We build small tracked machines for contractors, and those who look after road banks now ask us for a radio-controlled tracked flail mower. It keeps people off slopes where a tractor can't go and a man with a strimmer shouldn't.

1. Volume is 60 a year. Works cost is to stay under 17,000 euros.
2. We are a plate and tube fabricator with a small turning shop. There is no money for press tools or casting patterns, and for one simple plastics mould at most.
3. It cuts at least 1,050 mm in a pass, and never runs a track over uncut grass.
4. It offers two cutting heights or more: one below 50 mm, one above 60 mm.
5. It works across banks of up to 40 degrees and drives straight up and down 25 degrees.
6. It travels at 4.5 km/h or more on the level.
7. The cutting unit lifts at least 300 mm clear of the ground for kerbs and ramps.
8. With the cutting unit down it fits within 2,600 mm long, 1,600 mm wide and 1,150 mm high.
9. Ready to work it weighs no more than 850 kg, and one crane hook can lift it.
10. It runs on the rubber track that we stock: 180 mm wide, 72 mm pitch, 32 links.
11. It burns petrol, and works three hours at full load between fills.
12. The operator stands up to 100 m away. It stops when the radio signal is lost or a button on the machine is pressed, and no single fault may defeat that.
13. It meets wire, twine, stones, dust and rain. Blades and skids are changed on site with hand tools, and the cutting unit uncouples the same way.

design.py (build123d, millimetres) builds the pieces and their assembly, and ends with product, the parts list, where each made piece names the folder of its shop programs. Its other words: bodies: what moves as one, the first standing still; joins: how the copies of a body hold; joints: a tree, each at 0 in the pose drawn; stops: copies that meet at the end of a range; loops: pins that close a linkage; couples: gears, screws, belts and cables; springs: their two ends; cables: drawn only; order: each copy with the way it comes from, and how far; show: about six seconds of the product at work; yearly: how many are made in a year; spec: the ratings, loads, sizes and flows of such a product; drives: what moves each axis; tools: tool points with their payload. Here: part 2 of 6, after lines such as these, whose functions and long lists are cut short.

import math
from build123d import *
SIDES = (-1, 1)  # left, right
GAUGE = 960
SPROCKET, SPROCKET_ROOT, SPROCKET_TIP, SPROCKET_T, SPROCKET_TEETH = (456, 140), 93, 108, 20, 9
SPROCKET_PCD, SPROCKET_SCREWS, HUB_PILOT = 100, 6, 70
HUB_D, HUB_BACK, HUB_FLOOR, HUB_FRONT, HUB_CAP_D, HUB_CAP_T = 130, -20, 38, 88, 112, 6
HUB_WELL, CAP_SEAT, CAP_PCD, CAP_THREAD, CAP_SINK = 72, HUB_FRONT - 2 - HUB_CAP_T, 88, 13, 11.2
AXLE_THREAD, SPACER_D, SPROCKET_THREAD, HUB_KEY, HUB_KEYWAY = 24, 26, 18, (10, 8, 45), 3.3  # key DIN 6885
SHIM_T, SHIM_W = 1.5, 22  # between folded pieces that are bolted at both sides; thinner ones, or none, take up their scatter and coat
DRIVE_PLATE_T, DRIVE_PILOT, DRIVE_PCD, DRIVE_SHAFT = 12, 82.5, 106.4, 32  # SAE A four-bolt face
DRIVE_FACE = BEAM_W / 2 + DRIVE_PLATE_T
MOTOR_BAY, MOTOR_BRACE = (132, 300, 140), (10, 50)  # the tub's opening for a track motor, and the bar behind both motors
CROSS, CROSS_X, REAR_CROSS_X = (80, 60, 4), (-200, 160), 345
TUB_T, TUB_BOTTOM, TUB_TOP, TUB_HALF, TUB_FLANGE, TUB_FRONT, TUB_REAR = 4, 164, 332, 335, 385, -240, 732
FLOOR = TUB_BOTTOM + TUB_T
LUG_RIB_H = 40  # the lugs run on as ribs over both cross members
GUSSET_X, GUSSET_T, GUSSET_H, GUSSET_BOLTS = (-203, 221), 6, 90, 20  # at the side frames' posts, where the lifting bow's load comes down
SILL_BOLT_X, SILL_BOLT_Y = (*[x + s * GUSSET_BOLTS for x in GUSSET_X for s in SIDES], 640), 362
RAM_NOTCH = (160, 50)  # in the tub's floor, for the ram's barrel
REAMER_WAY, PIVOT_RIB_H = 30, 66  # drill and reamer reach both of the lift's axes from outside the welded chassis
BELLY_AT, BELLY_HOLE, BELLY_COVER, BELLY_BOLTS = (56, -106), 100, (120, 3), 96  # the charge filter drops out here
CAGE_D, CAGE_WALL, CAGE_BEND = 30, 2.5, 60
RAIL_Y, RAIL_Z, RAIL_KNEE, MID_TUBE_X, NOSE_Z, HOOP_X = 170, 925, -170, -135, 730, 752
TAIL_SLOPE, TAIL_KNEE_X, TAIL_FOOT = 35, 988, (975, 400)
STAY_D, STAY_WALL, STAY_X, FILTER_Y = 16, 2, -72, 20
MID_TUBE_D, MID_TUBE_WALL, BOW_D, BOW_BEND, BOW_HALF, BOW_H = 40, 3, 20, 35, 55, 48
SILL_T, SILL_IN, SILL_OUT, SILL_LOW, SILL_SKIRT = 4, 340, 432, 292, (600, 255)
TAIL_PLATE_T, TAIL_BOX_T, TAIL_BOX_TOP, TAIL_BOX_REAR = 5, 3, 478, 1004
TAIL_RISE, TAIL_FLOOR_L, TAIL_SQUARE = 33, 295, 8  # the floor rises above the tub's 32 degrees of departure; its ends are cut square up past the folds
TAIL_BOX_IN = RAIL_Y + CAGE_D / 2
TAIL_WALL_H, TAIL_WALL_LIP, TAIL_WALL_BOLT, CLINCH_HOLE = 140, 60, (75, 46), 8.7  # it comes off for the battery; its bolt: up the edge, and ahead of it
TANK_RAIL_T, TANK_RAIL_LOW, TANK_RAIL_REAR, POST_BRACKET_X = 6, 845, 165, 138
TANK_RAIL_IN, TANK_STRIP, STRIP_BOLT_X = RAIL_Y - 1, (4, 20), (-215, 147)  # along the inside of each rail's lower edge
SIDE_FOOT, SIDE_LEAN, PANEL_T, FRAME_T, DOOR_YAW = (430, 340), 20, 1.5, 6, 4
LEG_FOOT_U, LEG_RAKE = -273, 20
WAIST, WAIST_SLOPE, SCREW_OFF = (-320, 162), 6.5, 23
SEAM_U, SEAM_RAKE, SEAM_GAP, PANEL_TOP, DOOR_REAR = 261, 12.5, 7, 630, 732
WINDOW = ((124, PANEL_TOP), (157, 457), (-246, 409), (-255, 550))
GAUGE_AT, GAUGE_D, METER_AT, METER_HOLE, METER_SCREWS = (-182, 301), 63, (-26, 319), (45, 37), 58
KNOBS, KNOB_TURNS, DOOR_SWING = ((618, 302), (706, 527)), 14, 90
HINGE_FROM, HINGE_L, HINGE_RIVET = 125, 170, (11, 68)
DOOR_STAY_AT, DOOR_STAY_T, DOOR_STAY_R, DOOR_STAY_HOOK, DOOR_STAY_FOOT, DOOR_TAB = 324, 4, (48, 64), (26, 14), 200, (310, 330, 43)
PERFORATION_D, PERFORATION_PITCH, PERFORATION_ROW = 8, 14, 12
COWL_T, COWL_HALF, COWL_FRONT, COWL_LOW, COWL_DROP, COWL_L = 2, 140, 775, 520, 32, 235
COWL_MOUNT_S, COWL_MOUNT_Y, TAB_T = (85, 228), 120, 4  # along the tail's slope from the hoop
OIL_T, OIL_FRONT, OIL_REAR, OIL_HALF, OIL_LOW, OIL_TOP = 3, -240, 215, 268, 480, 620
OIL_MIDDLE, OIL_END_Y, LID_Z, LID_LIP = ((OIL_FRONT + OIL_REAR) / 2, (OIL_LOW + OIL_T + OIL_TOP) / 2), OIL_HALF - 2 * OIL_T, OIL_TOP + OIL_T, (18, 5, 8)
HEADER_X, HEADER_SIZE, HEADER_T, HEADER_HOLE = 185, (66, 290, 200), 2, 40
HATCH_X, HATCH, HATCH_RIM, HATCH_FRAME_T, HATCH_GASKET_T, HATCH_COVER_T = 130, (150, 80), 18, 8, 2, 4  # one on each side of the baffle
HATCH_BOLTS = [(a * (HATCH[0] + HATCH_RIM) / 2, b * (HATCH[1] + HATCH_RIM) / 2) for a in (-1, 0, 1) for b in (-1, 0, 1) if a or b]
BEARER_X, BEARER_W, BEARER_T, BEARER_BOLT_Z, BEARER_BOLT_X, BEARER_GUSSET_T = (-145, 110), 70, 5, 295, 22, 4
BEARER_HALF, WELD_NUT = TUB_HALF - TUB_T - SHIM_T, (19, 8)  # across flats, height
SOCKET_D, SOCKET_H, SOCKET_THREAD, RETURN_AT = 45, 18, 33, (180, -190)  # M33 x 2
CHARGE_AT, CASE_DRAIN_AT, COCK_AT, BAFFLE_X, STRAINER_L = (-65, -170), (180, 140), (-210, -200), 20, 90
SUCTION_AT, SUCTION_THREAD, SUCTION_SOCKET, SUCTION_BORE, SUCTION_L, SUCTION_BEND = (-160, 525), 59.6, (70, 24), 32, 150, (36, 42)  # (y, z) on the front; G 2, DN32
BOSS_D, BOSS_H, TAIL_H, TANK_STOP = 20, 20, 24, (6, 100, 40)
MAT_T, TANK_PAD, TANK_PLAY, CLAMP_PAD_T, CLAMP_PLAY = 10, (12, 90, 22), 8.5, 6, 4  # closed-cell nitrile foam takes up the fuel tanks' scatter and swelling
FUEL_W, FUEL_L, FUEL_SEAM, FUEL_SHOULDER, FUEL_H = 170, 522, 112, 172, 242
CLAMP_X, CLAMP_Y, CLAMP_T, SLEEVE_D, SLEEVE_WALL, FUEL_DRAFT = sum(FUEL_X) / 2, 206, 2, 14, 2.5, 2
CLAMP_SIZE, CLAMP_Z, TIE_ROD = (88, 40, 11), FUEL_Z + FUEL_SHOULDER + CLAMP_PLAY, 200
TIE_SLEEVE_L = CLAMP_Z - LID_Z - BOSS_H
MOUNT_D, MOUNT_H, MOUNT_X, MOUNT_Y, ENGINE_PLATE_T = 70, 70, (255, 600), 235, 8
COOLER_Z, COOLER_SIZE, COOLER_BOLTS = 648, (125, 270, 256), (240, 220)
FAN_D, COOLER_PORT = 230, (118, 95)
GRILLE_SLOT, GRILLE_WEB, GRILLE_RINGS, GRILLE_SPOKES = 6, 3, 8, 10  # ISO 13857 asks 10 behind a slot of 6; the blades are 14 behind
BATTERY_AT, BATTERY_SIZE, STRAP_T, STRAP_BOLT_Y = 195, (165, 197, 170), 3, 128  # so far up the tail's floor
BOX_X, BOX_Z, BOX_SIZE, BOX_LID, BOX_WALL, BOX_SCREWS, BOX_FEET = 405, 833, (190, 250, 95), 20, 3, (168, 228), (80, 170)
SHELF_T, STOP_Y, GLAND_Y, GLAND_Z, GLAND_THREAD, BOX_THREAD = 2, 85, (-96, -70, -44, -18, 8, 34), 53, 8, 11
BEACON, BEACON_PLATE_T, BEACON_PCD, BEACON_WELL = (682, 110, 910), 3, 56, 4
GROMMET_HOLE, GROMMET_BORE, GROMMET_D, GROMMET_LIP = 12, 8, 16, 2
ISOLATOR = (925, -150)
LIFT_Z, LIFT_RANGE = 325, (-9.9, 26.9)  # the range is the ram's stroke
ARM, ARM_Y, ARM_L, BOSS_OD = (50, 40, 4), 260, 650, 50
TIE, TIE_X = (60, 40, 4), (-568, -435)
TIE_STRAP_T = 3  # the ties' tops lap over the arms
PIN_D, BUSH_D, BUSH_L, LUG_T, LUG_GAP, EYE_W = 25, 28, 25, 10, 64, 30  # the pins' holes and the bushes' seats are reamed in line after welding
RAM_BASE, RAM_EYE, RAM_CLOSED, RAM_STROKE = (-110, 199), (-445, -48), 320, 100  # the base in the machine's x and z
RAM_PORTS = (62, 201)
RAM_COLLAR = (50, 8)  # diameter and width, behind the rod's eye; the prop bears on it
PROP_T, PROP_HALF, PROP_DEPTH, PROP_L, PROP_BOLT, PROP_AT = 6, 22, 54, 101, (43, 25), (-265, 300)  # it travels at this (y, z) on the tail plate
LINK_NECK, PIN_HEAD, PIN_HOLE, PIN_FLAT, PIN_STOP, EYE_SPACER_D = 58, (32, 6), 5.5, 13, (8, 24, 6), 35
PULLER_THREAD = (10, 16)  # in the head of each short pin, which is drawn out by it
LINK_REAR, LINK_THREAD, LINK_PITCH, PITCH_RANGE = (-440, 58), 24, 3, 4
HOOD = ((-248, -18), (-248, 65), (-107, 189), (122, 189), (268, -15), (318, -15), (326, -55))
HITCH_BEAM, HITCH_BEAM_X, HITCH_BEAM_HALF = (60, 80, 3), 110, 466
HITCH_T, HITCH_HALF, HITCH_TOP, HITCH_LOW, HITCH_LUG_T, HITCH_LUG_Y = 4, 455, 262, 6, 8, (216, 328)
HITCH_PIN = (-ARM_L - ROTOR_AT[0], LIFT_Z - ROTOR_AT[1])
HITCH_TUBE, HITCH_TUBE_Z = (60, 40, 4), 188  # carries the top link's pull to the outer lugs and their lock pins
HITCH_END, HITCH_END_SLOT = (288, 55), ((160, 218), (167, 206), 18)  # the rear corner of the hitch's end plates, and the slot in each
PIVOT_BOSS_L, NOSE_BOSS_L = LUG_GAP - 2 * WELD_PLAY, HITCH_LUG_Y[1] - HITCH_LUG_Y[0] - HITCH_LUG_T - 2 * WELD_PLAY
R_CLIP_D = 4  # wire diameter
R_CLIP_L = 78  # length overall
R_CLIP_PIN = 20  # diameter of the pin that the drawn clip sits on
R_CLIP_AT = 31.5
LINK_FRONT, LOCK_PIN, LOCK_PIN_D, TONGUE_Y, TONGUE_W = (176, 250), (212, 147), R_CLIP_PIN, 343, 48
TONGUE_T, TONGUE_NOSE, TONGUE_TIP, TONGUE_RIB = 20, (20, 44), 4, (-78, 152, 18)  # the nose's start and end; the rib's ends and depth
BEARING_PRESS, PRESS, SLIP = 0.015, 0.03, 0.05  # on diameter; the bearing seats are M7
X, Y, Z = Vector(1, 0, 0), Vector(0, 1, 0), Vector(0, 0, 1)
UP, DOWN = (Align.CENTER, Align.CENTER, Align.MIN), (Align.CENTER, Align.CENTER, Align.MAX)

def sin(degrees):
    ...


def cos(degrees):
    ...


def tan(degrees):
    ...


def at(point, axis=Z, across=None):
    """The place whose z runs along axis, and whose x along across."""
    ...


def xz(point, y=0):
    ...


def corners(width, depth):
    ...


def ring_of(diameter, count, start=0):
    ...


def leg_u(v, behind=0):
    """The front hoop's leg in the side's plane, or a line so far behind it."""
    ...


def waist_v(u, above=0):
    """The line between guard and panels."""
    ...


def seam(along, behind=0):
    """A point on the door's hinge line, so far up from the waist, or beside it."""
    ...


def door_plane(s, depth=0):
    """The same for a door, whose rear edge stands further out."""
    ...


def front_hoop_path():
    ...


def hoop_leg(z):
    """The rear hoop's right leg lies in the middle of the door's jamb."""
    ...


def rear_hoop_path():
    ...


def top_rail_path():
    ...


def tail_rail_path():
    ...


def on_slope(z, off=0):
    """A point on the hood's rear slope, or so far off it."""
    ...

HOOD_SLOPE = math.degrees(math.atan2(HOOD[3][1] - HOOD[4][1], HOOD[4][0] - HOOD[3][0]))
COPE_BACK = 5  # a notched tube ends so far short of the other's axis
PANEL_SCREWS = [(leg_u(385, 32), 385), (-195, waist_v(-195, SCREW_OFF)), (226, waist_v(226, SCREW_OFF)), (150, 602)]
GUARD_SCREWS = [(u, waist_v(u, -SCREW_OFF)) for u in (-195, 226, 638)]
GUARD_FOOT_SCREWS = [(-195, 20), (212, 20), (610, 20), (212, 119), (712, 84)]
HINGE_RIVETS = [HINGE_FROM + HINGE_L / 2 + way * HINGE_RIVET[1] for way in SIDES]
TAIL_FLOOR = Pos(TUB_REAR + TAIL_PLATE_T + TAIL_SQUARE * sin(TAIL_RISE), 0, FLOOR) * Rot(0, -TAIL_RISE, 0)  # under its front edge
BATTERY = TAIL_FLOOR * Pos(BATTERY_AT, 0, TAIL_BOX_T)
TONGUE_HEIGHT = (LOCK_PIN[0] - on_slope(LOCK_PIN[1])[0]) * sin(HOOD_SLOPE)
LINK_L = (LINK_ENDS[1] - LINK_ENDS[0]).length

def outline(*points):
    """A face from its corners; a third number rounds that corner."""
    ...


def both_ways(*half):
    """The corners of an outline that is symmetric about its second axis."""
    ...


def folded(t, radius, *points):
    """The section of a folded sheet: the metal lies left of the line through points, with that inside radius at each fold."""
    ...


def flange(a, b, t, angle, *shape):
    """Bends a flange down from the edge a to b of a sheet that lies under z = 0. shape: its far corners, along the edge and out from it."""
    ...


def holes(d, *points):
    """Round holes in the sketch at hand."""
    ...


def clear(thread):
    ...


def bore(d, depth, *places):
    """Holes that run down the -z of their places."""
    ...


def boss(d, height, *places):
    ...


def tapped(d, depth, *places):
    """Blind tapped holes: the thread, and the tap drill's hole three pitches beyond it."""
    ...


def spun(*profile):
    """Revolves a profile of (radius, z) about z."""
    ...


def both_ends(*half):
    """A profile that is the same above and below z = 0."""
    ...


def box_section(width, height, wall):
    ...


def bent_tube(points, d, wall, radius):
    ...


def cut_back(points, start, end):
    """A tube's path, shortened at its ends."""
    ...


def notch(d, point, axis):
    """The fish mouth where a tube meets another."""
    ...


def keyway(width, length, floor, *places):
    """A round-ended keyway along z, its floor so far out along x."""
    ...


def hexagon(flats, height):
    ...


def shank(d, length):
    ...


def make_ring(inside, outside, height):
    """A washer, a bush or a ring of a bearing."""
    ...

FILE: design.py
def make_sprocket():
    with BuildPart() as sprocket:
        with BuildSketch():
            Circle(SPROCKET_ROOT)
            with PolarLocations(0, SPROCKET_TEETH):
                add(outline((SPROCKET_ROOT - 6, -17), (SPROCKET_TIP, -7, 5), (SPROCKET_TIP, 7, 5), (SPROCKET_ROOT - 6, 17)))
            holes(HUB_PILOT + 0.3, (0, 0))
        extrude(amount=SPROCKET_T / 2, both=True)
        bore(clear(10), SPROCKET_T, *[(*p, SPROCKET_T / 2) for p in ring_of(SPROCKET_PCD, SPROCKET_SCREWS)])
    return sprocket.part


def make_drive_hub():
    shaft, seat, r, back = DRIVE_SHAFT / 2 + 0.01, HUB_CAP_D / 2, HUB_D / 2, SPROCKET_T / 2
    with BuildPart() as hub:
        spun((shaft + 0.5, HUB_BACK), (HUB_PILOT / 2 - 1, HUB_BACK), (HUB_PILOT / 2, HUB_BACK + 1), (HUB_PILOT / 2, back), (r, back),
             (r, HUB_FRONT - 3), (r - 3, HUB_FRONT),
             (seat + 1, HUB_FRONT), (seat, HUB_FRONT - 1), (seat, CAP_SEAT), (HUB_WELL / 2, CAP_SEAT), (HUB_WELL / 2, HUB_FLOOR), (shaft, HUB_FLOOR),
             (shaft, HUB_BACK + 0.5))
        with Locations((0, 0, HUB_BACK)):
            Box(DRIVE_SHAFT / 2 + HUB_KEYWAY, HUB_KEY[0], HUB_FLOOR - HUB_BACK, align=(Align.MIN, Align.CENTER, Align.MIN), mode=Mode.SUBTRACT)  # keyway DIN 6885
        tapped(10, SPROCKET_THREAD, *[at((*p, back), -Z) for p in ring_of(SPROCKET_PCD, SPROCKET_SCREWS)])
        tapped(5, CAP_THREAD, *[(*p, CAP_SEAT) for p in ring_of(CAP_PCD, 3)])
    return hub.part


def make_hub_cap():
    r = (HUB_CAP_D - 0.2) / 2
    with BuildPart() as cap:
        spun((0, 0), (r - 0.5, 0), (r, 0.5), (r, HUB_CAP_T - 2), (r - 2, HUB_CAP_T - 2), (r - 4, HUB_CAP_T), (0, HUB_CAP_T))
        with Locations(*[(*p, HUB_CAP_T) for p in ring_of(CAP_PCD, 3)]):
            CounterSinkHole(clear(5) / 2, CAP_SINK / 2, counter_sink_angle=90)
    return cap.part


def make_track_motor():
    with BuildPart() as motor:
        spun((0, 55), (34, 55), (36, 12), (DRIVE_PILOT / 2, 12), (DRIVE_PILOT / 2, 0), (56, 0), (56, -20), (60, -24), (60, -76), (56, -80), (0, -80))
        with BuildSketch():
            RectangleRounded(106, 106, 14)
        extrude(amount=-20)
        with BuildSketch(Plane.XY.offset(-80)):
            RectangleRounded(92, 92, 18)
        extrude(amount=-85)
        boss(28, 8, *[at((x, s * 46, -140), s * Y) for x in (-16, 16) for s in SIDES])  # oil ports
        bore(DRIVE_SHAFT + 8 + SLIP, 60, (0, 0, 55))
        bore(12, 19, *ring_of(DRIVE_PCD, 4, 45))
    return motor.part


def make_track_motor_shaft():
    shoulder, end = DRIVE_FACE + HUB_BACK, DRIVE_FACE + HUB_FLOOR - 1
    with BuildPart() as shaft:
        spun((0, -5), (DRIVE_SHAFT / 2 + 4, -5), (DRIVE_SHAFT / 2 + 4, shoulder), (DRIVE_SHAFT / 2, shoulder), (DRIVE_SHAFT / 2, end - 1),
             (DRIVE_SHAFT / 2 - 1, end), (0, end))
        keyway(*HUB_KEY[::2], DRIVE_SHAFT / 2 - 5, Pos(0, 0, (shoulder + end) / 2))
        bore(12, 28, (0, 0, end))
    return shaft.part


# ======== Chassis

def bearer_bolts():
    return [at((x + w * BEARER_BOLT_X, s * TUB_HALF, BEARER_BOLT_Z), s * Y) for x in BEARER_X for s in SIDES for w in SIDES]


def make_tub():
    with BuildPart() as tub:
        with BuildSketch(Plane.YZ.offset(TUB_FRONT)):
            add(folded(TUB_T, TUB_T, *both_ways((-TUB_FLANGE, TUB_TOP - TUB_T), (-TUB_HALF, TUB_TOP - TUB_T), (-TUB_HALF, TUB_BOTTOM))))
        extrude(amount=TUB_REAR - TUB_FRONT)
        with Locations(*[(SPROCKET[0], s * 245, SPROCKET[1]) for s in SIDES]):
            Box(*MOTOR_BAY, mode=Mode.SUBTRACT)  # the track motors and their hoses
        with BuildSketch(Plane.XY.offset(FLOOR)), Locations((TUB_FRONT, 0)):
            RectangleRounded(2 * RAM_NOTCH[0], RAM_NOTCH[1], 10)
        extrude(amount=-TUB_T, mode=Mode.SUBTRACT)
        bore(clear(10), TUB_T, *[(x, s * SILL_BOLT_Y, TUB_TOP) for x in SILL_BOLT_X for s in SIDES],
             *[(x, s * MOUNT_Y, FLOOR) for x in MOUNT_X for s in SIDES])
        bore(clear(10), TUB_T, *bearer_bolts())
        with BuildSketch(Plane.XZ):
            with Locations(RAM_BASE):
                Circle(REAMER_WAY / 2)
            SlotCenterPoint((0, TUB_TOP + 10), (0, TUB_TOP - 2 * TUB_T - 1), REAMER_WAY)  # on the lift's pivot
        extrude(amount=TUB_FLANGE, both=True, mode=Mode.SUBTRACT)
        bore(BELLY_HOLE, TUB_T, (*BELLY_AT, FLOOR))
        bore(CLINCH_HOLE, TUB_T, *[Pos(*BELLY_AT, FLOOR) * Pos(p) for p in corners(BELLY_BOLTS, BELLY_BOLTS)])
    return tub.part


def make_belly_cover():
    side, thickness = BELLY_COVER
    with BuildPart() as cover:
        with BuildSketch():
            RectangleRounded(side, side, 12)
            holes(clear(6), *corners(BELLY_BOLTS, BELLY_BOLTS))
        extrude(amount=-thickness)
    return cover.part


def make_tub_rib():
    """Outside the tub's wall, under its flange."""
    top, low, tip, bend = TUB_TOP - TUB_T, FLOOR + 2 * TUB_T, TUB_FLANGE - 5, 1.5 * TUB_T
    with BuildPart() as rib:
        with BuildSketch(Plane.YZ):
            add(outline((TUB_HALF, low), (TUB_HALF + 10, low, 3), (tip, top - 15, 10), (tip, top), (TUB_HALF + bend, top), (TUB_HALF, top - bend)))
        extrude(amount=GUSSET_T / 2, both=True)
    return rib.part


def chassis_lug(x, z, *head, front_h=LUG_RIB_H, ways=()):
    """A rib on the tub's floor that rises to a pin at (x, z); head: the corners of its rear half, about the pin; ways: other axes that cross it."""
    front, rear, foot = TUB_FRONT - x, CROSS_X[1] + CROSS[0] / 2 - x, FLOOR - z
    top = foot + LUG_RIB_H
    (root, *bend), *crown = head
    with BuildPart() as lug:
        with BuildSketch(Plane.XZ):
            add(outline((front, foot), (rear, foot), (rear, foot + 15), (rear - 30, top, 10), (root, top, *bend), *both_ways(*crown),
                        (-root, foot + front_h, *bend), (front + front_h - 10, foot + front_h, 10), (front, foot + 15)))
            holes(PIN_D, (0, 0))
            for way in ways:
                holes(REAMER_WAY, (way[0] - x, way[1] - z))
        extrude(amount=LUG_T / 2, both=True)
    return lug.part


def make_pivot_lug():
    return chassis_lug(0, LIFT_Z, (64, 30), (24, 32, 28), front_h=PIVOT_RIB_H, ways=[RAM_BASE])


def make_ram_lug():
    return chassis_lug(*RAM_BASE, (50, 20), (22, 30, 26))


# ======== Lift

def make_lift_arm():
    with BuildPart() as arm:
        with BuildSketch(Plane.YZ):
            add(box_section(*ARM))
        extrude(amount=ARM_L / 2 - 16, both=True)
        for s in SIDES:
            notch(BOSS_OD, (s * ARM_L / 2, 0, 0), Y)
    return arm.part


def make_lift_tie():
    with BuildPart() as tie:
        with BuildSketch(Plane.XZ):
            add(box_section(*TIE))
        extrude(amount=ARM_Y - ARM[0] / 2, both=True)
    return tie.part


def make_tie_strap():
    """From the link plate out over the arm."""
    with BuildPart() as strap:
        with BuildSketch(), Locations((0, LUG_GAP / 2 + LUG_T + 6)):
            RectangleRounded(TIE[0] - 4, ARM_Y + ARM[0] / 2 - 2 * ARM[2] - LUG_GAP / 2 - LUG_T - 6, 3, align=(Align.CENTER, Align.MIN))
        extrude(amount=TIE_STRAP_T)
    return strap.part


def make_pivot_boss(length=PIVOT_BOSS_L, seat=BUSH_D):
    with BuildPart() as sleeve:
        spun(*both_ends((seat / 2, length / 2 - 0.8 - (BUSH_D - seat) / 2), (BUSH_D / 2 + 0.8, length / 2), (BOSS_OD / 2 - 1, length / 2), (BOSS_OD / 2, length / 2 - 1)))
    return sleeve.part


def make_nose_boss():
    return make_pivot_boss(NOSE_BOSS_L)


def make_link_plate():
    with BuildPart() as plate:
        with BuildSketch(Plane.XZ):
            add(outline((-610, -32, 10), (-520, -32, 30), (-470, -75, 25), (-393, -75, 25), (-393, 83, 20), (-520, 83, 60), (-610, 32, 10)))
            with Locations(*[(x, 0) for x in TIE_X]):
                RectangleRounded(TIE[0] + 0.25, TIE[1] + 0.25, 2 * TIE[2], mode=Mode.SUBTRACT)
            holes(PIN_D, RAM_EYE, LINK_REAR)
        extrude(amount=LUG_T / 2, both=True)
    return plate.part


def make_pin(grip=LUG_GAP + 2 * LUG_T, puller=True):
    """The head bears on z = 0, and its flat lies against a stop; a spring pin through the cross hole keeps it in."""
    r, rim, high = (PIN_D - SLIP) / 2, PIN_HEAD[0] / 2, PIN_HEAD[1]
    with BuildPart() as pin:
        spun((0, high), (rim - 1, high), (rim, high - 1), (rim, 0), (r, 0), (r, -grip - 15), (r - 1, -grip - 17), (0, -grip - 17))
        with Locations((-PIN_FLAT, 0)):
            Box(PIN_D, PIN_D, PIN_D, align=(Align.MAX, Align.CENTER, Align.MIN), mode=Mode.SUBTRACT)
        bore(6, 2 * PIN_D, at((PIN_D, 0, -grip - PIN_HOLE), X))
        if puller:
            tapped(*PULLER_THREAD, (0, 0, high))
    return pin.part


def make_pin_stop():
    with BuildPart() as stop:
        with BuildSketch():
            RectangleRounded(*PIN_STOP[:2], 1)
        extrude(amount=PIN_STOP[2])
    return stop.part


def make_hitch_pin():
    return make_pin(HITCH_LUG_Y[1] - HITCH_LUG_Y[0] + HITCH_LUG_T, puller=False)


def make_eye_spacer():
    return make_ring(PIN_D + 0.5, EYE_SPACER_D, (LUG_GAP - EYE_W - 3) / 2)


def eye(x, way):
    """The eye of a ram or top link, with its neck."""
    with BuildSketch(Plane.XZ) as shape:
        with Locations((x, 0)):
            Circle(25)
        with Locations((x + way * 14.5, 0)):
            Rectangle(29, 40)
        holes(PIN_D + 0.1, (x, 0))
    extrude(shape.sketch, EYE_W / 2, both=True)


def ram_port(k):
    """The one at the base leans to the right, clear of the pumps; the one at the rod's end points to the right, into the bow of its hose."""
    return at((RAM_PORTS[k], 0, 0), ((0, -1, 1), -Y)[k])


def make_ram_barrel():
    with BuildPart() as barrel:
        boss(60, RAM_CLOSED - 70, at((29, 0, 0), X))
        chamfer(barrel.edges().filter_by(GeomType.CIRCLE), 2)
        boss(25, 40, *[ram_port(k) for k in (0, 1)])  # oil ports, G 3/8
        bore(50, RAM_STROKE + 40, at((91 + RAM_STROKE, 0, 0), X))
        bore(30.1, 90, at((RAM_CLOSED - 40, 0, 0), X))
        eye(0, 1)
    return barrel.part


def make_ram_rod():
    with BuildPart() as rod:
        boss(49.9, 40, at((51, 0, 0), X))
        boss(30, RAM_CLOSED - 78, at((51, 0, 0), X))
        eye(RAM_CLOSED, -1)
        boss(RAM_COLLAR[0], RAM_COLLAR[1], at((RAM_CLOSED - 29 - RAM_COLLAR[1], 0, 0), X))
    return rod.part


def make_ram_prop():
    """Goes over the rod of the raised ram, between barrel and collar, with its bolt under the rod. Its back lies on x = 0."""
    with BuildPart() as prop:
        with BuildSketch(Plane.XZ):
            add(folded(PROP_T, PROP_T, (PROP_DEPTH, PROP_HALF), (0, PROP_HALF), (0, -PROP_HALF), (PROP_DEPTH, -PROP_HALF)))
        extrude(amount=PROP_L / 2, both=True)
        bore(clear(6), PROP_T, at((PROP_T, 0, 0), X))
        bore(clear(8), 2 * PROP_HALF, (*PROP_BOLT, PROP_HALF))
    return prop.part


def make_link_end():
    with BuildPart() as end:
        eye(0, 1)
        boss(LINK_THREAD, 105, at((28, 0, 0), X))
    return end.part


def make_link_barrel():
    half = LINK_L / 2 - LINK_NECK
    with BuildPart() as barrel:
        hexagon(34, 10)  # the lock nut
        spun((0, 0), (15, 0), (15, 30), (17, 45), (17, 2 * half - 45), (15, 2 * half - 30), (15, 2 * half), (0, 2 * half))
        bore(LINK_THREAD, 2 * half, (0, 0, 2 * half))
        bore(10, 40, at((0, 20, half), Y))  # for a tommy bar
    return barrel.part


def make_hitch_plate():
    front = HITCH_BEAM_X + HITCH_BEAM[0] / 2
    knee = HOOD[3][1] - (front - HOOD[3][0]) * tan(HOOD_SLOPE)
    with BuildPart() as plate:
        with BuildSketch(Plane.XZ):
            add(folded(HITCH_T, HITCH_T, (front, HITCH_TOP), (front, knee), on_slope(HITCH_LOW)))
        extrude(amount=HITCH_HALF, both=True)
        with Locations(*[tongue_place(s) for s in SIDES]):
            Box(TONGUE_W + 2, TONGUE_T + 2, 2 * TONGUE_HEIGHT + 20, mode=Mode.SUBTRACT)
    return plate.part


def hitch_back():
    """The rear face of the hitch plate, from its top to its fold."""
    x = HITCH_BEAM_X + HITCH_BEAM[0] / 2 + HITCH_T
    return (x, HITCH_TOP), (x, HOOD[3][1] - (x - on_slope(HOOD[3][1], HITCH_T)[0]) * tan(HOOD_SLOPE), 8)


def make_hitch_tube():
    with BuildPart() as tube:
        with BuildSketch(Plane.XZ):
            add(box_section(*HITCH_TUBE))
        extrude(amount=HITCH_LUG_Y[1] - HITCH_LUG_T / 2, both=True)
    return tube.part


def make_hitch_end():
    (x, z), (upper, lower, width) = HITCH_END, HITCH_END_SLOT
    with BuildPart() as end:
        with BuildSketch(Plane.XZ):
            add(outline(*hitch_back(), on_slope(HITCH_LOW + 4, HITCH_T), (x, HITCH_LOW + 4, 5), (x, z, 20), (hitch_back()[0][0] + 8, HITCH_TOP, 3)))
            SlotCenterPoint((Vector(upper) + Vector(lower)) / 2, upper, width, mode=Mode.SUBTRACT)
        extrude(amount=HITCH_T / 2, both=True)
    return end.part


def make_outer_hitch_lug():
    x, z = HITCH_PIN
    with BuildPart() as lug:
        with BuildSketch(Plane.XZ):
            add(outline(*hitch_back(), on_slope(HITCH_LOW + 12, HITCH_T), (x + 42, z - 6, 28), (hitch_back()[0][0] + 12, HITCH_TOP, 5)))
            holes(PIN_D, HITCH_PIN)
            holes(LOCK_PIN_D + 0.8, LOCK_PIN)
        extrude(amount=HITCH_LUG_T / 2, both=True)
    return lug.part


def make_inner_hitch_lug():
    x, z = HITCH_PIN
    with BuildPart() as lug:
        with BuildSketch(Plane.XZ):
            add(outline(on_slope(z + 28, HITCH_T), on_slope(HITCH_LOW + 12, HITCH_T), (x + 28, z - 20, 26), (x + 28, z + 28, 26)))
            holes(PIN_D, HITCH_PIN)
        extrude(amount=HITCH_LUG_T / 2, both=True)
    return lug.part


def make_top_hitch_lug():
    """It grips the hitch tube on three sides."""
    (x, z), (depth, height, wall), (back, _) = LINK_FRONT, HITCH_TUBE, hitch_back()[0]
    rear, top, low = back + depth + 0.2, HITCH_TUBE_Z + height / 2 + 0.2, HITCH_TUBE_Z - height / 2 - 0.2
    with BuildPart() as lug:
        with BuildSketch(Plane.XZ):
            add(outline((back, HITCH_TOP), (back, top), (rear, top, 2 * wall), (rear, low, 2 * wall), (back + 8, low), on_slope(low - 14, HITCH_T),
                        on_slope(125, HITCH_T), (rear + 14, low - 8, 20), (rear + 14, top, 40), (x + 27, z + 26, 24), (x - 25, z + 26, 10)))
            holes(PIN_D, LINK_FRONT)
        extrude(amount=LUG_T / 2, both=True)
    return lug.part


def make_lock_pin():
    with BuildPart() as pin:
        spun((0, 28), (14, 28), (14, 0), (LOCK_PIN_D / 2, 0), (LOCK_PIN_D / 2, -48), (6, -56), (0, -56))
        with BuildLine() as loop:
            FilletPolyline((0, 0, 20), (42, 0, 20), (42, 0, 100), (0, 0, 100), radius=12)
        with BuildSketch(Plane((0, 0, 20), z_dir=X)):
            Circle(4)
        sweep(path=loop.wire())
        bore(R_CLIP_D + 0.5, 30, at((0, 15, -R_CLIP_AT), Y))
    return pin.part


def make_r_clip_clip():
    grip = (R_CLIP_PIN + R_CLIP_D) / 2 + 0.05  # the wire's middle, round the pin
    loop, bend = 2.4 * R_CLIP_D, 2 * R_CLIP_D
    # the bends before and behind the pin have their centres at (-x, y) and (x, y); the loop's is at (back, loop)
    y = 3.2 * R_CLIP_D
    x = math.sqrt((grip + bend) ** 2 - y ** 2)
    back = -x - math.sqrt((bend + loop) ** 2 - (y - loop) ** 2)
    f, g = loop / (loop + bend), grip / (grip + bend)
    tip = R_CLIP_L + back - loop - R_CLIP_D / 2
    with BuildPart() as clip:
        with BuildLine() as wire:
            Line((tip, 0), (back, 0))
            a = TangentArc((back, 0), (back + f * (-x - back), loop + f * (y - loop)), tangent=(-1, 0))
            b = TangentArc(a @ 1, (-g * x, g * y), tangent=a % 1)
            c = TangentArc(b @ 1, (g * x, g * y), tangent=b % 1)
            TangentArc(c @ 1, (x + 0.77 * bend, y - 0.64 * bend), tangent=c % 1)  # the lip
        with BuildSketch(Plane((tip, 0, 0), z_dir=(-1, 0, 0))):
            Circle(R_CLIP_D / 2)
        sweep(path=wire.line)
        chamfer(clip.faces().filter_by(Plane.YZ).sort_by(Axis.X)[-1].edges(), 0.2 * R_CLIP_D)
    return clip.part

# ======== Cage

def make_front_hoop():
    with BuildPart() as hoop:
        bent_tube(front_hoop_path(), CAGE_D, CAGE_WALL, CAGE_BEND)
    return hoop.part


def make_rear_hoop():
    with BuildPart() as hoop:
        bent_tube(rear_hoop_path(), CAGE_D, CAGE_WALL, CAGE_BEND)
    return hoop.part


def make_top_rail():
    path = top_rail_path()
    with BuildPart() as rail:
        bent_tube(cut_back(path, COPE_BACK, COPE_BACK), CAGE_D, CAGE_WALL, CAGE_BEND)
        notch(CAGE_D, path[0], Y)
        notch(CAGE_D, path[-1], Y)
    return rail.part


def make_tail_rail():
    path = tail_rail_path()
    with BuildPart() as rail:
        bent_tube(cut_back(path, 2 * COPE_BACK, 0), CAGE_D, CAGE_WALL, CAGE_BEND)
        notch(CAGE_D, path[0], Y)
    return rail.part


def make_cage_tube(d=MID_TUBE_D, wall=MID_TUBE_WALL, back=COPE_BACK):
    with BuildPart() as tube:
        with BuildSketch(Plane.XZ):
            Circle(d / 2)
            Circle(d / 2 - wall, mode=Mode.SUBTRACT)
        extrude(amount=RAIL_Y - back, both=True)
        for s in SIDES:
            notch(CAGE_D, (0, s * RAIL_Y, 0), X)
    return tube.part


def make_cage_stay():
    return make_cage_tube(STAY_D, STAY_WALL, 12)


def make_lifting_bow():
    with BuildPart() as bow:
        with BuildLine() as path:
            FilletPolyline(*lifting_bow_path(), radius=BOW_BEND)
        with BuildSketch():
            with Locations(lifting_bow_path()[0]):
                Circle(BOW_D / 2)
        sweep(path=path.wire())
    return bow.part


def lifting_bow_path():
    return [Vector(0, y, z) for y, z in both_ways((-BOW_HALF, 0), (-BOW_HALF, BOW_H))]


def make_tube_plug():
    bore_r = CAGE_D / 2 - CAGE_WALL + PRESS / 2
    ribs = [p for z in (-3, -6, -9, -12) for p in ((bore_r - 1.2, z + 1), (bore_r, z + 1), (bore_r, z), (bore_r - 1.2, z))]
    with BuildPart() as plug:
        spun((0, 4), (CAGE_D / 2, 4, 1.6), (CAGE_D / 2, 0), (bore_r - 1.2, 0), *ribs, (bore_r - 1.2, -13), (bore_r - 2.8, -13), (bore_r - 2.8, 0),
             (0, 0))
    return plug.part


def make_left_sill():
    top = TUB_TOP + SILL_T
    with BuildPart() as sill:
        with BuildSketch(Plane.YZ.offset(TUB_FRONT)):
            add(folded(SILL_T, SILL_T, (-SILL_IN, top), (-SILL_OUT, top), (-SILL_OUT, SILL_SKIRT[1])))
        extrude(amount=TUB_REAR - TUB_FRONT)
        with BuildSketch(Plane.XZ):
            add(outline((TUB_FRONT - 1, SILL_LOW), (SILL_SKIRT[0] - 25, SILL_LOW), SILL_SKIRT, (SILL_SKIRT[0], 0), (TUB_FRONT - 1, 0)))  # clears the track
        extrude(amount=GAUGE, mode=Mode.SUBTRACT)
        bore(clear(10), SILL_T, *[(x, -SILL_BOLT_Y, top) for x in SILL_BOLT_X])
    return sill.part


def make_right_sill():
    return mirror(make_left_sill(), Plane.XZ)


def frame_y(z):
    """The inner face of the right side frame."""
    return SIDE_FOOT[0] - (z - SIDE_FOOT[1]) * tan(SIDE_LEAN) - (PANEL_T + FRAME_T) / cos(SIDE_LEAN)


def make_sill_gusset():
    """Carries the side frame's pull to the two bolts beside it."""
    foot, toe = TUB_TOP + SILL_T, SILL_IN + 4
    top = foot + GUSSET_H
    with BuildPart() as gusset:
        with BuildSketch(Plane.YZ):
            add(outline((toe, foot), (frame_y(foot) - 6, foot), (frame_y(foot + 6), foot + 6), (frame_y(top), top), (frame_y(top) - 10, top - 4, 3),
                        (toe, foot + 12, 6)))
        extrude(amount=GUSSET_T / 2, both=True)
    return gusset.part

def make_side_frame():
    """Carries guard and front panel."""
    foot = (TUB_TOP + SILL_T - SIDE_FOOT[1] + (PANEL_T + FRAME_T) * sin(SIDE_LEAN)) / cos(SIDE_LEAN)
    edge, low, high, rear = CAGE_D / 2, 34, 36, DOOR_REAR - 2
    with BuildPart() as frame:
        with BuildSketch():
            add(outline((leg_u(foot, edge), foot), (rear, foot), (rear, waist_v(rear, -4)), (SEAM_U - 6, waist_v(SEAM_U, -4)),
                        seam(HINGE_FROM - 15, -6), seam(HINGE_FROM - 5, -24),
                        seam(DOOR_TAB[0], -24), seam(DOOR_TAB[0], DOOR_TAB[2]) + (3,), seam(DOOR_TAB[1], DOOR_TAB[2]) + (3,), seam(DOOR_TAB[1], -24),
                        seam(DOOR_TAB[1] + 15, -24), seam(DOOR_TAB[1] + 25, -6), seam(400, -6), seam(400, -46),
                        seam(60, -46) + (10,), (200, waist_v(200, high), 10),
                        (leg_u(205, 50), waist_v(-295, high), 10), (leg_u(400, 50), 400, 8), (leg_u(390, edge), 390)))
            for a, b in ((-183, 200), (224, 620)):
                add(outline((a, low, 10), (b + 75 * (b > 600), low, 10), (b, waist_v(b, -high), 10), (a, waist_v(a, -high), 10)), mode=Mode.SUBTRACT)
        extrude(amount=FRAME_T / 2, both=True)
        bore(6, FRAME_T, *[(*p, FRAME_T / 2) for p in PANEL_SCREWS + GUARD_SCREWS + GUARD_FOOT_SCREWS])
    return frame.part


def make_post_bracket():
    """Ties the side frame's post to the top rail."""
    def post(z):
        return (frame_y(z) - RAIL_Y, z - RAIL_Z)
    with BuildPart() as bracket:
        with BuildSketch(Plane.YZ):
            add(outline((6, -35), post(RAIL_Z - 45), post(RAIL_Z - 2), (6, -2)))
            holes(CAGE_D, (0, 0))
        extrude(amount=FRAME_T / 2, both=True)
    return bracket.part


def make_door_jamb():
    leg = [(door_plane(1).inverse() * Pos(hoop_leg(z))).position for z in (605, 855)]
    low, high = [p - Z.cross((leg[0] - leg[1]).normalized()) * CAGE_D / 2 for p in leg]
    (u, v), (upper, _) = KNOBS
    with BuildPart() as jamb:
        with BuildSketch():
            add(outline((low.X, low.Y), (high.X, high.Y), (upper - 16, high.Y, 10), (upper - 16, v + 30, 15), (u - 16, v + 16, 12),
                        (u - 16, v - 16, 12)))
        extrude(amount=FRAME_T / 2, both=True)
        bore(6, FRAME_T, *[(*p, FRAME_T / 2) for p in KNOBS])
    return jamb.part


def make_tank_rail():
    nose, knee, _ = top_rail_path()
    slope, top = math.degrees(math.atan2(knee.Z - nose.Z, knee.X - nose.X)), RAIL_Z - CAGE_D / 2
    corner = RAIL_KNEE + CAGE_D / 2 * tan(slope / 2)
    with BuildPart() as rail:
        with BuildSketch(Plane.XZ):
            add(outline((corner - (top - TANK_RAIL_LOW - 8) / tan(slope), TANK_RAIL_LOW + 8), (corner, top, CAGE_BEND - CAGE_D / 2 + 2),
                        (TANK_RAIL_REAR, top), (TANK_RAIL_REAR, TANK_RAIL_LOW, 5),
                        (corner - (top - TANK_RAIL_LOW - 8) / tan(slope), TANK_RAIL_LOW)))
        extrude(amount=TANK_RAIL_T / 2, both=True)
        bore(6, TANK_RAIL_T, *[at(xz(p, TANK_RAIL_T / 2), Y) for p in strip_bolts()])
    return rail.part


def strip_bolts():
    return [(x, TANK_RAIL_LOW + TANK_STRIP[1] / 2) for x in STRIP_BOLT_X]


def make_tank_strip():
    (thickness, height), (front, rear) = TANK_STRIP, STRIP_BOLT_X
    with BuildPart() as strip:
        with BuildSketch(Plane.XZ):
            with Locations(((front + rear) / 2, TANK_RAIL_LOW + height / 2)):
                RectangleRounded(rear - front + height, height, 4)
            holes(clear(6), *strip_bolts())
        extrude(amount=thickness / 2, both=True)
    return strip.part


def make_tail_plate():
    with BuildPart() as plate:
        with BuildSketch(Plane.YZ):
            add(outline(*both_ways((TUB_HALF, TUB_BOTTOM, 10), (SILL_OUT, SILL_SKIRT[1], 10), (SILL_OUT, 400, 10), (TAIL_BOX_IN - 15, 400, 15),
                                   (TAIL_BOX_IN - 45, 230, 30))))
            holes(6, PROP_AT)  # tapped, for the screw of the ram's prop
        extrude(amount=TAIL_PLATE_T)
    return plate.part


def on_tail_floor(along, up):
    x, _, z = (TAIL_FLOOR * Pos(along, 0, up)).position
    return x, z


def make_tail_box():
    out, front = TAIL_BOX_IN + TAIL_BOX_T, TUB_REAR + TAIL_PLATE_T
    with BuildPart() as box:
        with BuildSketch(Plane(TAIL_FLOOR * Plane.YZ.location)):
            add(folded(TAIL_BOX_T, TAIL_BOX_T, *both_ways((-out, TAIL_FLOOR_L), (-out, 0))))
        extrude(amount=2 * TAIL_FLOOR_L)
        with BuildSketch(Plane.XZ):
            add(outline(on_tail_floor(0, TAIL_SQUARE), on_tail_floor(0, -1), on_tail_floor(TAIL_FLOOR_L, -1), on_tail_floor(TAIL_FLOOR_L, TAIL_SQUARE),
                        (TAIL_BOX_REAR, TAIL_BOX_TOP), (front + 110, TAIL_BOX_TOP, 20), (front, 395)))
        extrude(amount=GAUGE / 2, both=True, mode=Mode.INTERSECT)
        with BuildSketch(Plane(TAIL_FLOOR)), Locations((20, 0)), GridLocations(0, 110, 1, 3):
            SlotOverall(80, 10, rotation=90)  # drains
        extrude(amount=TAIL_BOX_T, mode=Mode.SUBTRACT)
        bore(clear(8), TAIL_BOX_T, *[BATTERY * Pos(0, s * STRAP_BOLT_Y) for s in SIDES])
        bore(CLINCH_HOLE, TAIL_BOX_T, *[tail_wall_place() * p for p in tail_wall_bolts(TAIL_BOX_T)])
    return box.part


def tail_wall_place():
    """On the tail box's rear edge: x runs up it and z to the rear."""
    foot = xz(on_tail_floor(TAIL_FLOOR_L, TAIL_SQUARE))
    up = xz((TAIL_BOX_REAR, TAIL_BOX_TOP)) - foot
    return at(foot, Y.cross(up), up)


def tail_wall_bolts(out):
    """Places on the wall's bolts, so far out from the inside of the tail box."""
    along, ahead = TAIL_WALL_BOLT
    return [at((along, s * (TAIL_BOX_IN + out), -ahead), s * Y) for s in SIDES]


def make_tail_wall():
    half = TAIL_BOX_IN + TAIL_BOX_T + SHIM_T
    with BuildPart() as wall:
        with BuildSketch(Plane.YZ):
            add(folded(TAIL_BOX_T, TAIL_BOX_T, *both_ways((-half, -TAIL_WALL_LIP), (-half, TAIL_BOX_T))))
        extrude(amount=TAIL_WALL_H)
        with BuildSketch():
            with Locations((TAIL_WALL_H / 2, 0)), GridLocations(30, 110, 3, 2):
                SlotOverall(90, 10, rotation=90)  # vents for the battery
        extrude(amount=2 * TAIL_BOX_T, mode=Mode.SUBTRACT)
        bore(clear(6), TAIL_BOX_T, *tail_wall_bolts(2 * TAIL_BOX_T + SHIM_T))
    return wall.part


def shim(d, pitch):
    """Lies under two bolts that stand so far apart along x, or under one."""
    with BuildPart() as strip:
        with BuildSketch():
            RectangleRounded(pitch + SHIM_W, SHIM_W, 4)
            holes(clear(d), *{(s * pitch / 2, 0) for s in SIDES})
        extrude(amount=SHIM_T)
    return strip.part


def make_wall_shim():
    return shim(6, 0)


def make_cowl_tab():
    with BuildPart() as tab:
        with BuildSketch():
            reach = RAIL_Y - CAGE_D / 2 - COWL_MOUNT_Y
            add(outline(*both_ways((22, reach), (14, -14, 12))))
            holes(clear(6), (0, 0))
        extrude(amount=TAB_T / 2, both=True)
    return tab.part


def make_box_shelf():
    with BuildPart() as shelf:
        with BuildSketch(Plane.YZ):
            add(folded(SHELF_T, SHELF_T, *both_ways((-RAIL_Y - SHELF_T / 2, RAIL_Z - CAGE_D / 2 - BOX_Z), (-RAIL_Y - SHELF_T / 2, -SHELF_T))))
        extrude(amount=BOX_FEET[0] / 2 + 40, both=True)
        bore(clear(5), SHELF_T, *corners(*BOX_FEET))
    return shelf.part


def make_beacon_plate():
    x, y = HOOP_X - BEACON[0] + 4, RAIL_Y - BEACON[1] + 4
    with BuildPart() as plate:
        with BuildSketch():
            add(outline((x, y - 24), (x - 24, y), (-48, y, 4), (-48, -46, 40), (x, -72, 4)))
            holes(clear(5), *ring_of(BEACON_PCD, 3, 90))
            SlotCenterPoint((-30, 0), (0, 0), GROMMET_HOLE, mode=Mode.SUBTRACT)  # the lead slides in with its grommet
        extrude(amount=-BEACON_PLATE_T)
    return plate.part


def make_isolator_plate():
    reach = TAIL_BOX_IN + ISOLATOR[1]
    with BuildPart() as plate:
        with BuildSketch():
            add(outline(*both_ways((30, -reach), (30, 30, 12))))
            holes(22.5, (0, 0))
        extrude(amount=-TAIL_BOX_T)
    return plate.part


# ======== Panels

def perforation():
    rows = [(44 + k * PERFORATION_ROW, k % 2 / 2) for k in range(18)]
    spots = [(LEG_FOOT_U + (k + shift) * PERFORATION_PITCH, v) for v, shift in rows for k in range(-5, 72)]
    return [p for p in spots if leg_u(p[1], 40) < p[0] < DOOR_REAR - 28 and p[1] < waist_v(p[0], -18) and all(math.dist(p, q) > 17
            for q in GUARD_SCREWS + GUARD_FOOT_SCREWS)]


def make_guard():
    edge, rear = CAGE_D / 2 + 2, DOOR_REAR - 2
    with BuildPart() as guard:
        with BuildSketch() as blank:
            add(outline((leg_u(0, edge), 0, 3), (rear, 0, 3), (rear, waist_v(rear, -1), 3),
                        (leg_u(WAIST[1], edge), waist_v(leg_u(WAIST[1], edge), -1), 3)))
        rims = [Wire.make_circle(PERFORATION_D / 2, Plane((*p, 0))) for p in perforation()] + [Wire.make_circle(clear(6) / 2, Plane((*p, 0)))
                for p in GUARD_SCREWS + GUARD_FOOT_SCREWS]
        add(Solid.extrude(Face(blank.face().outer_wire(), rims), -Z * PANEL_T), clean=False)
    return guard.part


def front_panel(instruments):
    edge, crease = CAGE_D / 2 + 2, (leg_u(425, CAGE_D / 2 + 8), 425)
    top = (PANEL_TOP - waist_v(SEAM_U)) / cos(SEAM_RAKE)
    with BuildPart() as panel:
        with BuildSketch():
            add(outline((leg_u(WAIST[1], edge), waist_v(leg_u(WAIST[1], edge), 1), 3), seam(1.5, -SEAM_GAP / 2), seam(top, -SEAM_GAP / 2), WINDOW[0],
                        WINDOW[1] + (3,), WINDOW[2] + (3,), WINDOW[3], crease, (leg_u(385, edge), 385)))
            holes(clear(6), *PANEL_SCREWS)
            holes(4.2, *[seam(along, -HINGE_RIVET[0]) for along in HINGE_RIVETS])
            if instruments:
                holes(GAUGE_D + 0.5, GAUGE_AT)
                with Locations(Pos(METER_AT) * Rot(0, 0, WAIST_SLOPE)):
                    Rectangle(METER_HOLE[0] + 0.5, METER_HOLE[1] + 0.5, mode=Mode.SUBTRACT)
                    holes(clear(3), *[(s * METER_SCREWS / 2, 0) for s in SIDES])
        extrude(amount=-PANEL_T)
        flange(WINDOW[3], crease, PANEL_T, 70, (0.92, 84, 3), (0, 22, 3))
    return panel.part


def make_left_front_panel():
    return front_panel(instruments=True)


def make_right_front_panel():
    return mirror(front_panel(instruments=False), Plane.XY)


def make_left_door():
    front, rear = seam(402, SEAM_GAP / 2), (DOOR_REAR, 570)
    with BuildPart() as door:
        with BuildSketch():
            add(outline(seam(1.5, SEAM_GAP / 2), (DOOR_REAR, waist_v(DOOR_REAR, 1), 3), rear, front))
            holes(clear(6), *KNOBS)
            holes(4.2, *[seam(along, HINGE_RIVET[0]) for along in HINGE_RIVETS])
        extrude(amount=-PANEL_T)
        flange(rear, front, PANEL_T, 48, (1, 12, 3), (0.014, 74, 3))
    return door.part


def make_right_door():
    return mirror(make_left_door(), Plane.XY)


def make_door_stay():
    """It curves about the hinge's pin, with y into the machine; its hook meets the side frame's tab when the door is open."""
    (inner, outer), (tip, width), face = DOOR_STAY_R, DOOR_STAY_HOOK, PANEL_T + FRAME_T
    with BuildPart() as stay:
        with BuildSketch():
            Circle(outer)
            add(outline((inner, 0), (DOOR_STAY_FOOT, 0), (DOOR_STAY_FOOT, 8, 3), (inner, 30)))
            Circle(inner, mode=Mode.SUBTRACT)
            with Locations((0, PANEL_T)):
                Rectangle(3 * DOOR_STAY_FOOT, 2 * outer, align=(Align.CENTER, Align.MAX), mode=Mode.SUBTRACT)
            with Locations(Rot(0, 0, DOOR_SWING + DOOR_YAW)):
                add(outline((tip, face, 2), (inner, face), (inner, face + width), (tip, face + width, 6)))
                add(outline(*both_ways((outer, face + width), (outer, 2 * outer))), mode=Mode.SUBTRACT)
        extrude(amount=DOOR_STAY_T / 2, both=True)
    return stay.part


def make_hinge_leaf(outer):
    """Half of a butt hinge whose pin runs along y; the leaves lie behind the panels."""
    with BuildPart() as leaf:
        with Locations((0, 0, -PANEL_T)):
            Box(19, HINGE_L, 1.5, align=(Align.MIN, Align.CENTER, Align.MAX))
        bore(6.4, HINGE_L, at((0, HINGE_L / 2, 0), Y))
        for k in (-2, 0, 2) if outer else (-1, 1):
            boss(6, HINGE_L / 5 - 0.2, at((0, (k - 0.5) * HINGE_L / 5 + 0.1, 0), Y))
            with Locations((0, k * HINGE_L / 5, -PANEL_T)):
                Box(4, HINGE_L / 5 - 0.2, 1.5, align=(Align.MIN, Align.CENTER, Align.MAX))
        if outer:
            boss(3, HINGE_L - 1, at((0, 0.5 - HINGE_L / 2, 0), Y))
        else:
            bore(3.1, HINGE_L, at((0, HINGE_L / 2, 0), Y))
        bore(4.2, 5, *[(HINGE_RIVET[0], s * HINGE_RIVET[1], 0) for s in SIDES])
    return leaf.part


def make_door_knob():
    with BuildPart() as knob:
        with BuildSketch(Plane.XY.offset(10)):
            Circle(14)
            holes(9, *ring_of(31, 5))
        extrude(amount=10)
        fillet(knob.edges().group_by(Axis.Z)[-1], 1.5)
        boss(14, 10, Pos())
        shank(6, 10)
    return knob.part


def cowl_top(x):
    """The height of the cowl's walls under its sloping lid."""
    return RAIL_Z - (x - HOOP_X) * tan(TAIL_SLOPE) - (COWL_DROP + COWL_T) / cos(TAIL_SLOPE)


def make_cowl():
    fold, tip = COWL_FRONT + 3 * COWL_T, COWL_FRONT + COWL_L * cos(TAIL_SLOPE)
    with BuildPart() as cowl:
        with BuildSketch(Plane.XY.offset(COWL_LOW)):
            add(folded(COWL_T, COWL_T, (tip, COWL_HALF), (COWL_FRONT, COWL_HALF), (COWL_FRONT, -COWL_HALF), (tip, -COWL_HALF)))
        extrude(amount=RAIL_Z - COWL_LOW)
        with BuildSketch(Plane.XZ):
            add(outline((COWL_FRONT - 1, COWL_LOW), (tip - 38, COWL_LOW, 5), (tip, cowl_top(tip)), (fold, cowl_top(fold)),
                        (COWL_FRONT - 1, cowl_top(fold))))
        extrude(amount=GAUGE / 2, both=True, mode=Mode.INTERSECT)
        with BuildSketch(Plane(at((COWL_FRONT, 0, COOLER_Z), X))) as grille:  # the fan's finger guard
            for k in range(GRILLE_RINGS):
                Circle(FAN_D / 2 - GRILLE_WEB - k * (GRILLE_SLOT + GRILLE_WEB))
                Circle(FAN_D / 2 - (k + 1) * (GRILLE_SLOT + GRILLE_WEB), mode=Mode.SUBTRACT)
            with PolarLocations(0, GRILLE_SPOKES // 2, angular_range=180):
                Rectangle(FAN_D, GRILLE_WEB + 1, mode=Mode.SUBTRACT)
        extrude(grille.sketch, COWL_T, mode=Mode.SUBTRACT)
        bore(clear(6), COWL_T, *[at((COWL_FRONT, y, COOLER_Z + z), -X) for y, z in corners(*COOLER_BOLTS)])
    return cowl.part


def make_cowl_lid():
    start = (COWL_FRONT - HOOP_X + COWL_DROP * sin(TAIL_SLOPE)) / cos(TAIL_SLOPE)
    with BuildPart() as lid:
        with BuildSketch():
            with Locations((start, 0)):
                RectangleRounded(COWL_L + 2, 2 * COWL_HALF, 4, align=(Align.MIN, Align.CENTER))
            holes(clear(6), *[(along, s * COWL_MOUNT_Y) for along in COWL_MOUNT_S for s in SIDES])
        extrude(amount=-COWL_T)
    return lid.part


# ======== Tanks

def make_oil_tank():
    with BuildPart() as shell:
        with BuildSketch(Plane.XZ):
            add(folded(OIL_T, OIL_T, (OIL_FRONT, OIL_TOP), (OIL_FRONT, OIL_LOW), (OIL_REAR, OIL_LOW), (OIL_REAR, OIL_TOP)))
        extrude(amount=OIL_HALF, both=True)
        bore(SOCKET_THREAD + 2, OIL_T, *[(*p, OIL_LOW + OIL_T) for p in (CHARGE_AT, CASE_DRAIN_AT, COCK_AT)])
        bore(round(SUCTION_THREAD + 1), OIL_T, at((OIL_FRONT, *SUCTION_AT), -X))
    return shell.part


def make_oil_tank_end():
    half, low = (OIL_REAR - OIL_FRONT) / 2 - OIL_T, OIL_MIDDLE[1] - OIL_TOP
    with BuildPart() as end:
        with BuildSketch(Plane.XZ):
            add(outline(*both_ways((half, low, OIL_T), (half, -low))))
            with Locations((HATCH_X, 0)):
                RectangleRounded(*HATCH, 15, mode=Mode.SUBTRACT)
        extrude(amount=OIL_T / 2, both=True)
    return end.part


def hatch_plate(thickness, screws, opening=True):
    with BuildPart() as plate:
        with BuildSketch():
            RectangleRounded(HATCH[0] + 2 * HATCH_RIM, HATCH[1] + 2 * HATCH_RIM, HATCH_RIM / 2)
            if opening:
                RectangleRounded(*HATCH, 15, mode=Mode.SUBTRACT)
            holes(screws, *HATCH_BOLTS)
        extrude(amount=thickness)
    return plate.part


def make_hatch_frame():
    return hatch_plate(HATCH_FRAME_T, 6)


def make_hatch_gasket():
    return hatch_plate(HATCH_GASKET_T, clear(6))


def make_hatch_cover():
    return hatch_plate(HATCH_COVER_T, clear(6), opening=False)


def make_oil_tank_baffle():
    """Stands between the returning oil and the suction."""
    half, floor = OIL_END_Y - OIL_T / 2, OIL_LOW + OIL_T
    with BuildPart() as baffle:
        with BuildSketch(Plane.YZ):
            add(outline(*both_ways((half - 20, floor), (half, floor + 20), (half, OIL_TOP - 20), (half - 20, OIL_TOP))))  # air and the last oil pass the corners
            holes(60, *[(80 * k, floor + 45) for k in range(3)])
        extrude(amount=OIL_T / 2, both=True)
    return baffle.part


def make_oil_tank_lid():
    front, rear, half = OIL_FRONT - LID_LIP[0], OIL_REAR + LID_LIP[1], OIL_HALF + LID_LIP[2]
    with BuildPart() as lid:
        with BuildSketch():
            add(outline(*both_ends((front, half, 4), (rear, half, 4))))
            holes(SOCKET_THREAD + 2, RETURN_AT)
            holes(HEADER_HOLE, (HEADER_X, 0))
        extrude(amount=OIL_T)
    return lid.part


def make_header_tank():
    depth, width, height = HEADER_SIZE
    with BuildPart() as header:
        with BuildSketch(Plane.YZ):
            add(folded(HEADER_T, HEADER_T, *both_ways((width / 2, 0), (width / 2, height))))
        extrude(amount=depth / 2, both=True)
        bore(SOCKET_THREAD + 2, HEADER_T, (0, 0, height))
    return header.part


def make_header_side():
    _, width, height = HEADER_SIZE
    with BuildPart() as plate:
        with BuildSketch(Plane.YZ):
            add(outline(*both_ways((width / 2 - HEADER_T, 0), (width / 2 - HEADER_T, height - HEADER_T, HEADER_T))))
        extrude(amount=HEADER_T / 2, both=True)
    return plate.part


def make_tank_bearer():
    with BuildPart() as bearer:
        with BuildSketch(Plane.YZ):
            add(folded(BEARER_T, BEARER_T, *both_ways((BEARER_HALF, BEARER_BOLT_Z - 22), (BEARER_HALF, OIL_LOW))))
        extrude(amount=BEARER_W / 2, both=True)
        bore(clear(10), BEARER_T, *[at((w * BEARER_BOLT_X, s * BEARER_HALF, BEARER_BOLT_Z), s * Y) for s in SIDES for w in SIDES])
    return bearer.part


def make_bearer_shim():
    return shim(10, 2 * BEARER_BOLT_X)


def make_bearer_gusset():
    """Stiffens a leg and its knee against sway; the lift arm rises past it."""
    leg, top, foot, bend = BEARER_HALF - BEARER_T, OIL_LOW - BEARER_T, BEARER_BOLT_Z - 15, 1.5 * BEARER_T
    with BuildPart() as gusset:
        with BuildSketch(Plane.YZ):
            add(outline((leg, foot), (leg, top - bend), (leg - bend, top), (leg - 110, top), (leg - 110, top - 10, 3), (leg - 32, top - 42, 20),
                        (leg - 15, foot, 3)))
        extrude(amount=BEARER_GUSSET_T / 2, both=True)
    return gusset.part


def make_weld_nut():
    with BuildPart() as nut:
        hexagon(*WELD_NUT)
        bore(10, WELD_NUT[1], (0, 0, WELD_NUT[1]))
    return nut.part


def make_tank_socket():
    with BuildPart() as sleeve:
        spun((SOCKET_THREAD / 2, 0), (SOCKET_D / 2, 0), (SOCKET_D / 2, SOCKET_H - 1), (SOCKET_D / 2 - 1, SOCKET_H), (SOCKET_THREAD / 2, SOCKET_H))
    return sleeve.part


def make_tank_boss():
    with BuildPart() as stud:
        spun((4, 0), (BOSS_D / 2, 0), (BOSS_D / 2, BOSS_H - 0.5), (BOSS_D / 2 - 0.5, BOSS_H), (4, BOSS_H))
    return stud.part


def make_tank_stop():
    with BuildPart() as stop:
        Box(*TANK_STOP, align=UP)
    return stop.part


def make_tank_pad():
    thickness, length, height = TANK_PAD
    with BuildPart() as pad:
        Box(length, height, thickness, align=UP)
    return pad.part


def make_tank_mat():
    """Keeps the oil's heat and the lid's chafing from a fuel tank."""
    with BuildPart() as mat:
        with BuildSketch():
            RectangleRounded(FUEL_W - 10, FUEL_L - 10, 20)
        extrude(amount=-MAT_T)
    return mat.part


def make_clamp_pad():
    with BuildPart() as pad:
        with BuildSketch():
            RectangleRounded(CLAMP_SIZE[0], CLAMP_SIZE[1] - 4 * CLAMP_T, 3)
            holes(SLEEVE_D + 1, (0, 0))
        extrude(amount=-CLAMP_PAD_T)
    return pad.part


def make_tie_sleeve():
    """The clamp is drawn down on this, and only its pad bears on the plastic."""
    return make_ring(SLEEVE_D - 2 * SLEEVE_WALL, SLEEVE_D, TIE_SLEEVE_L)
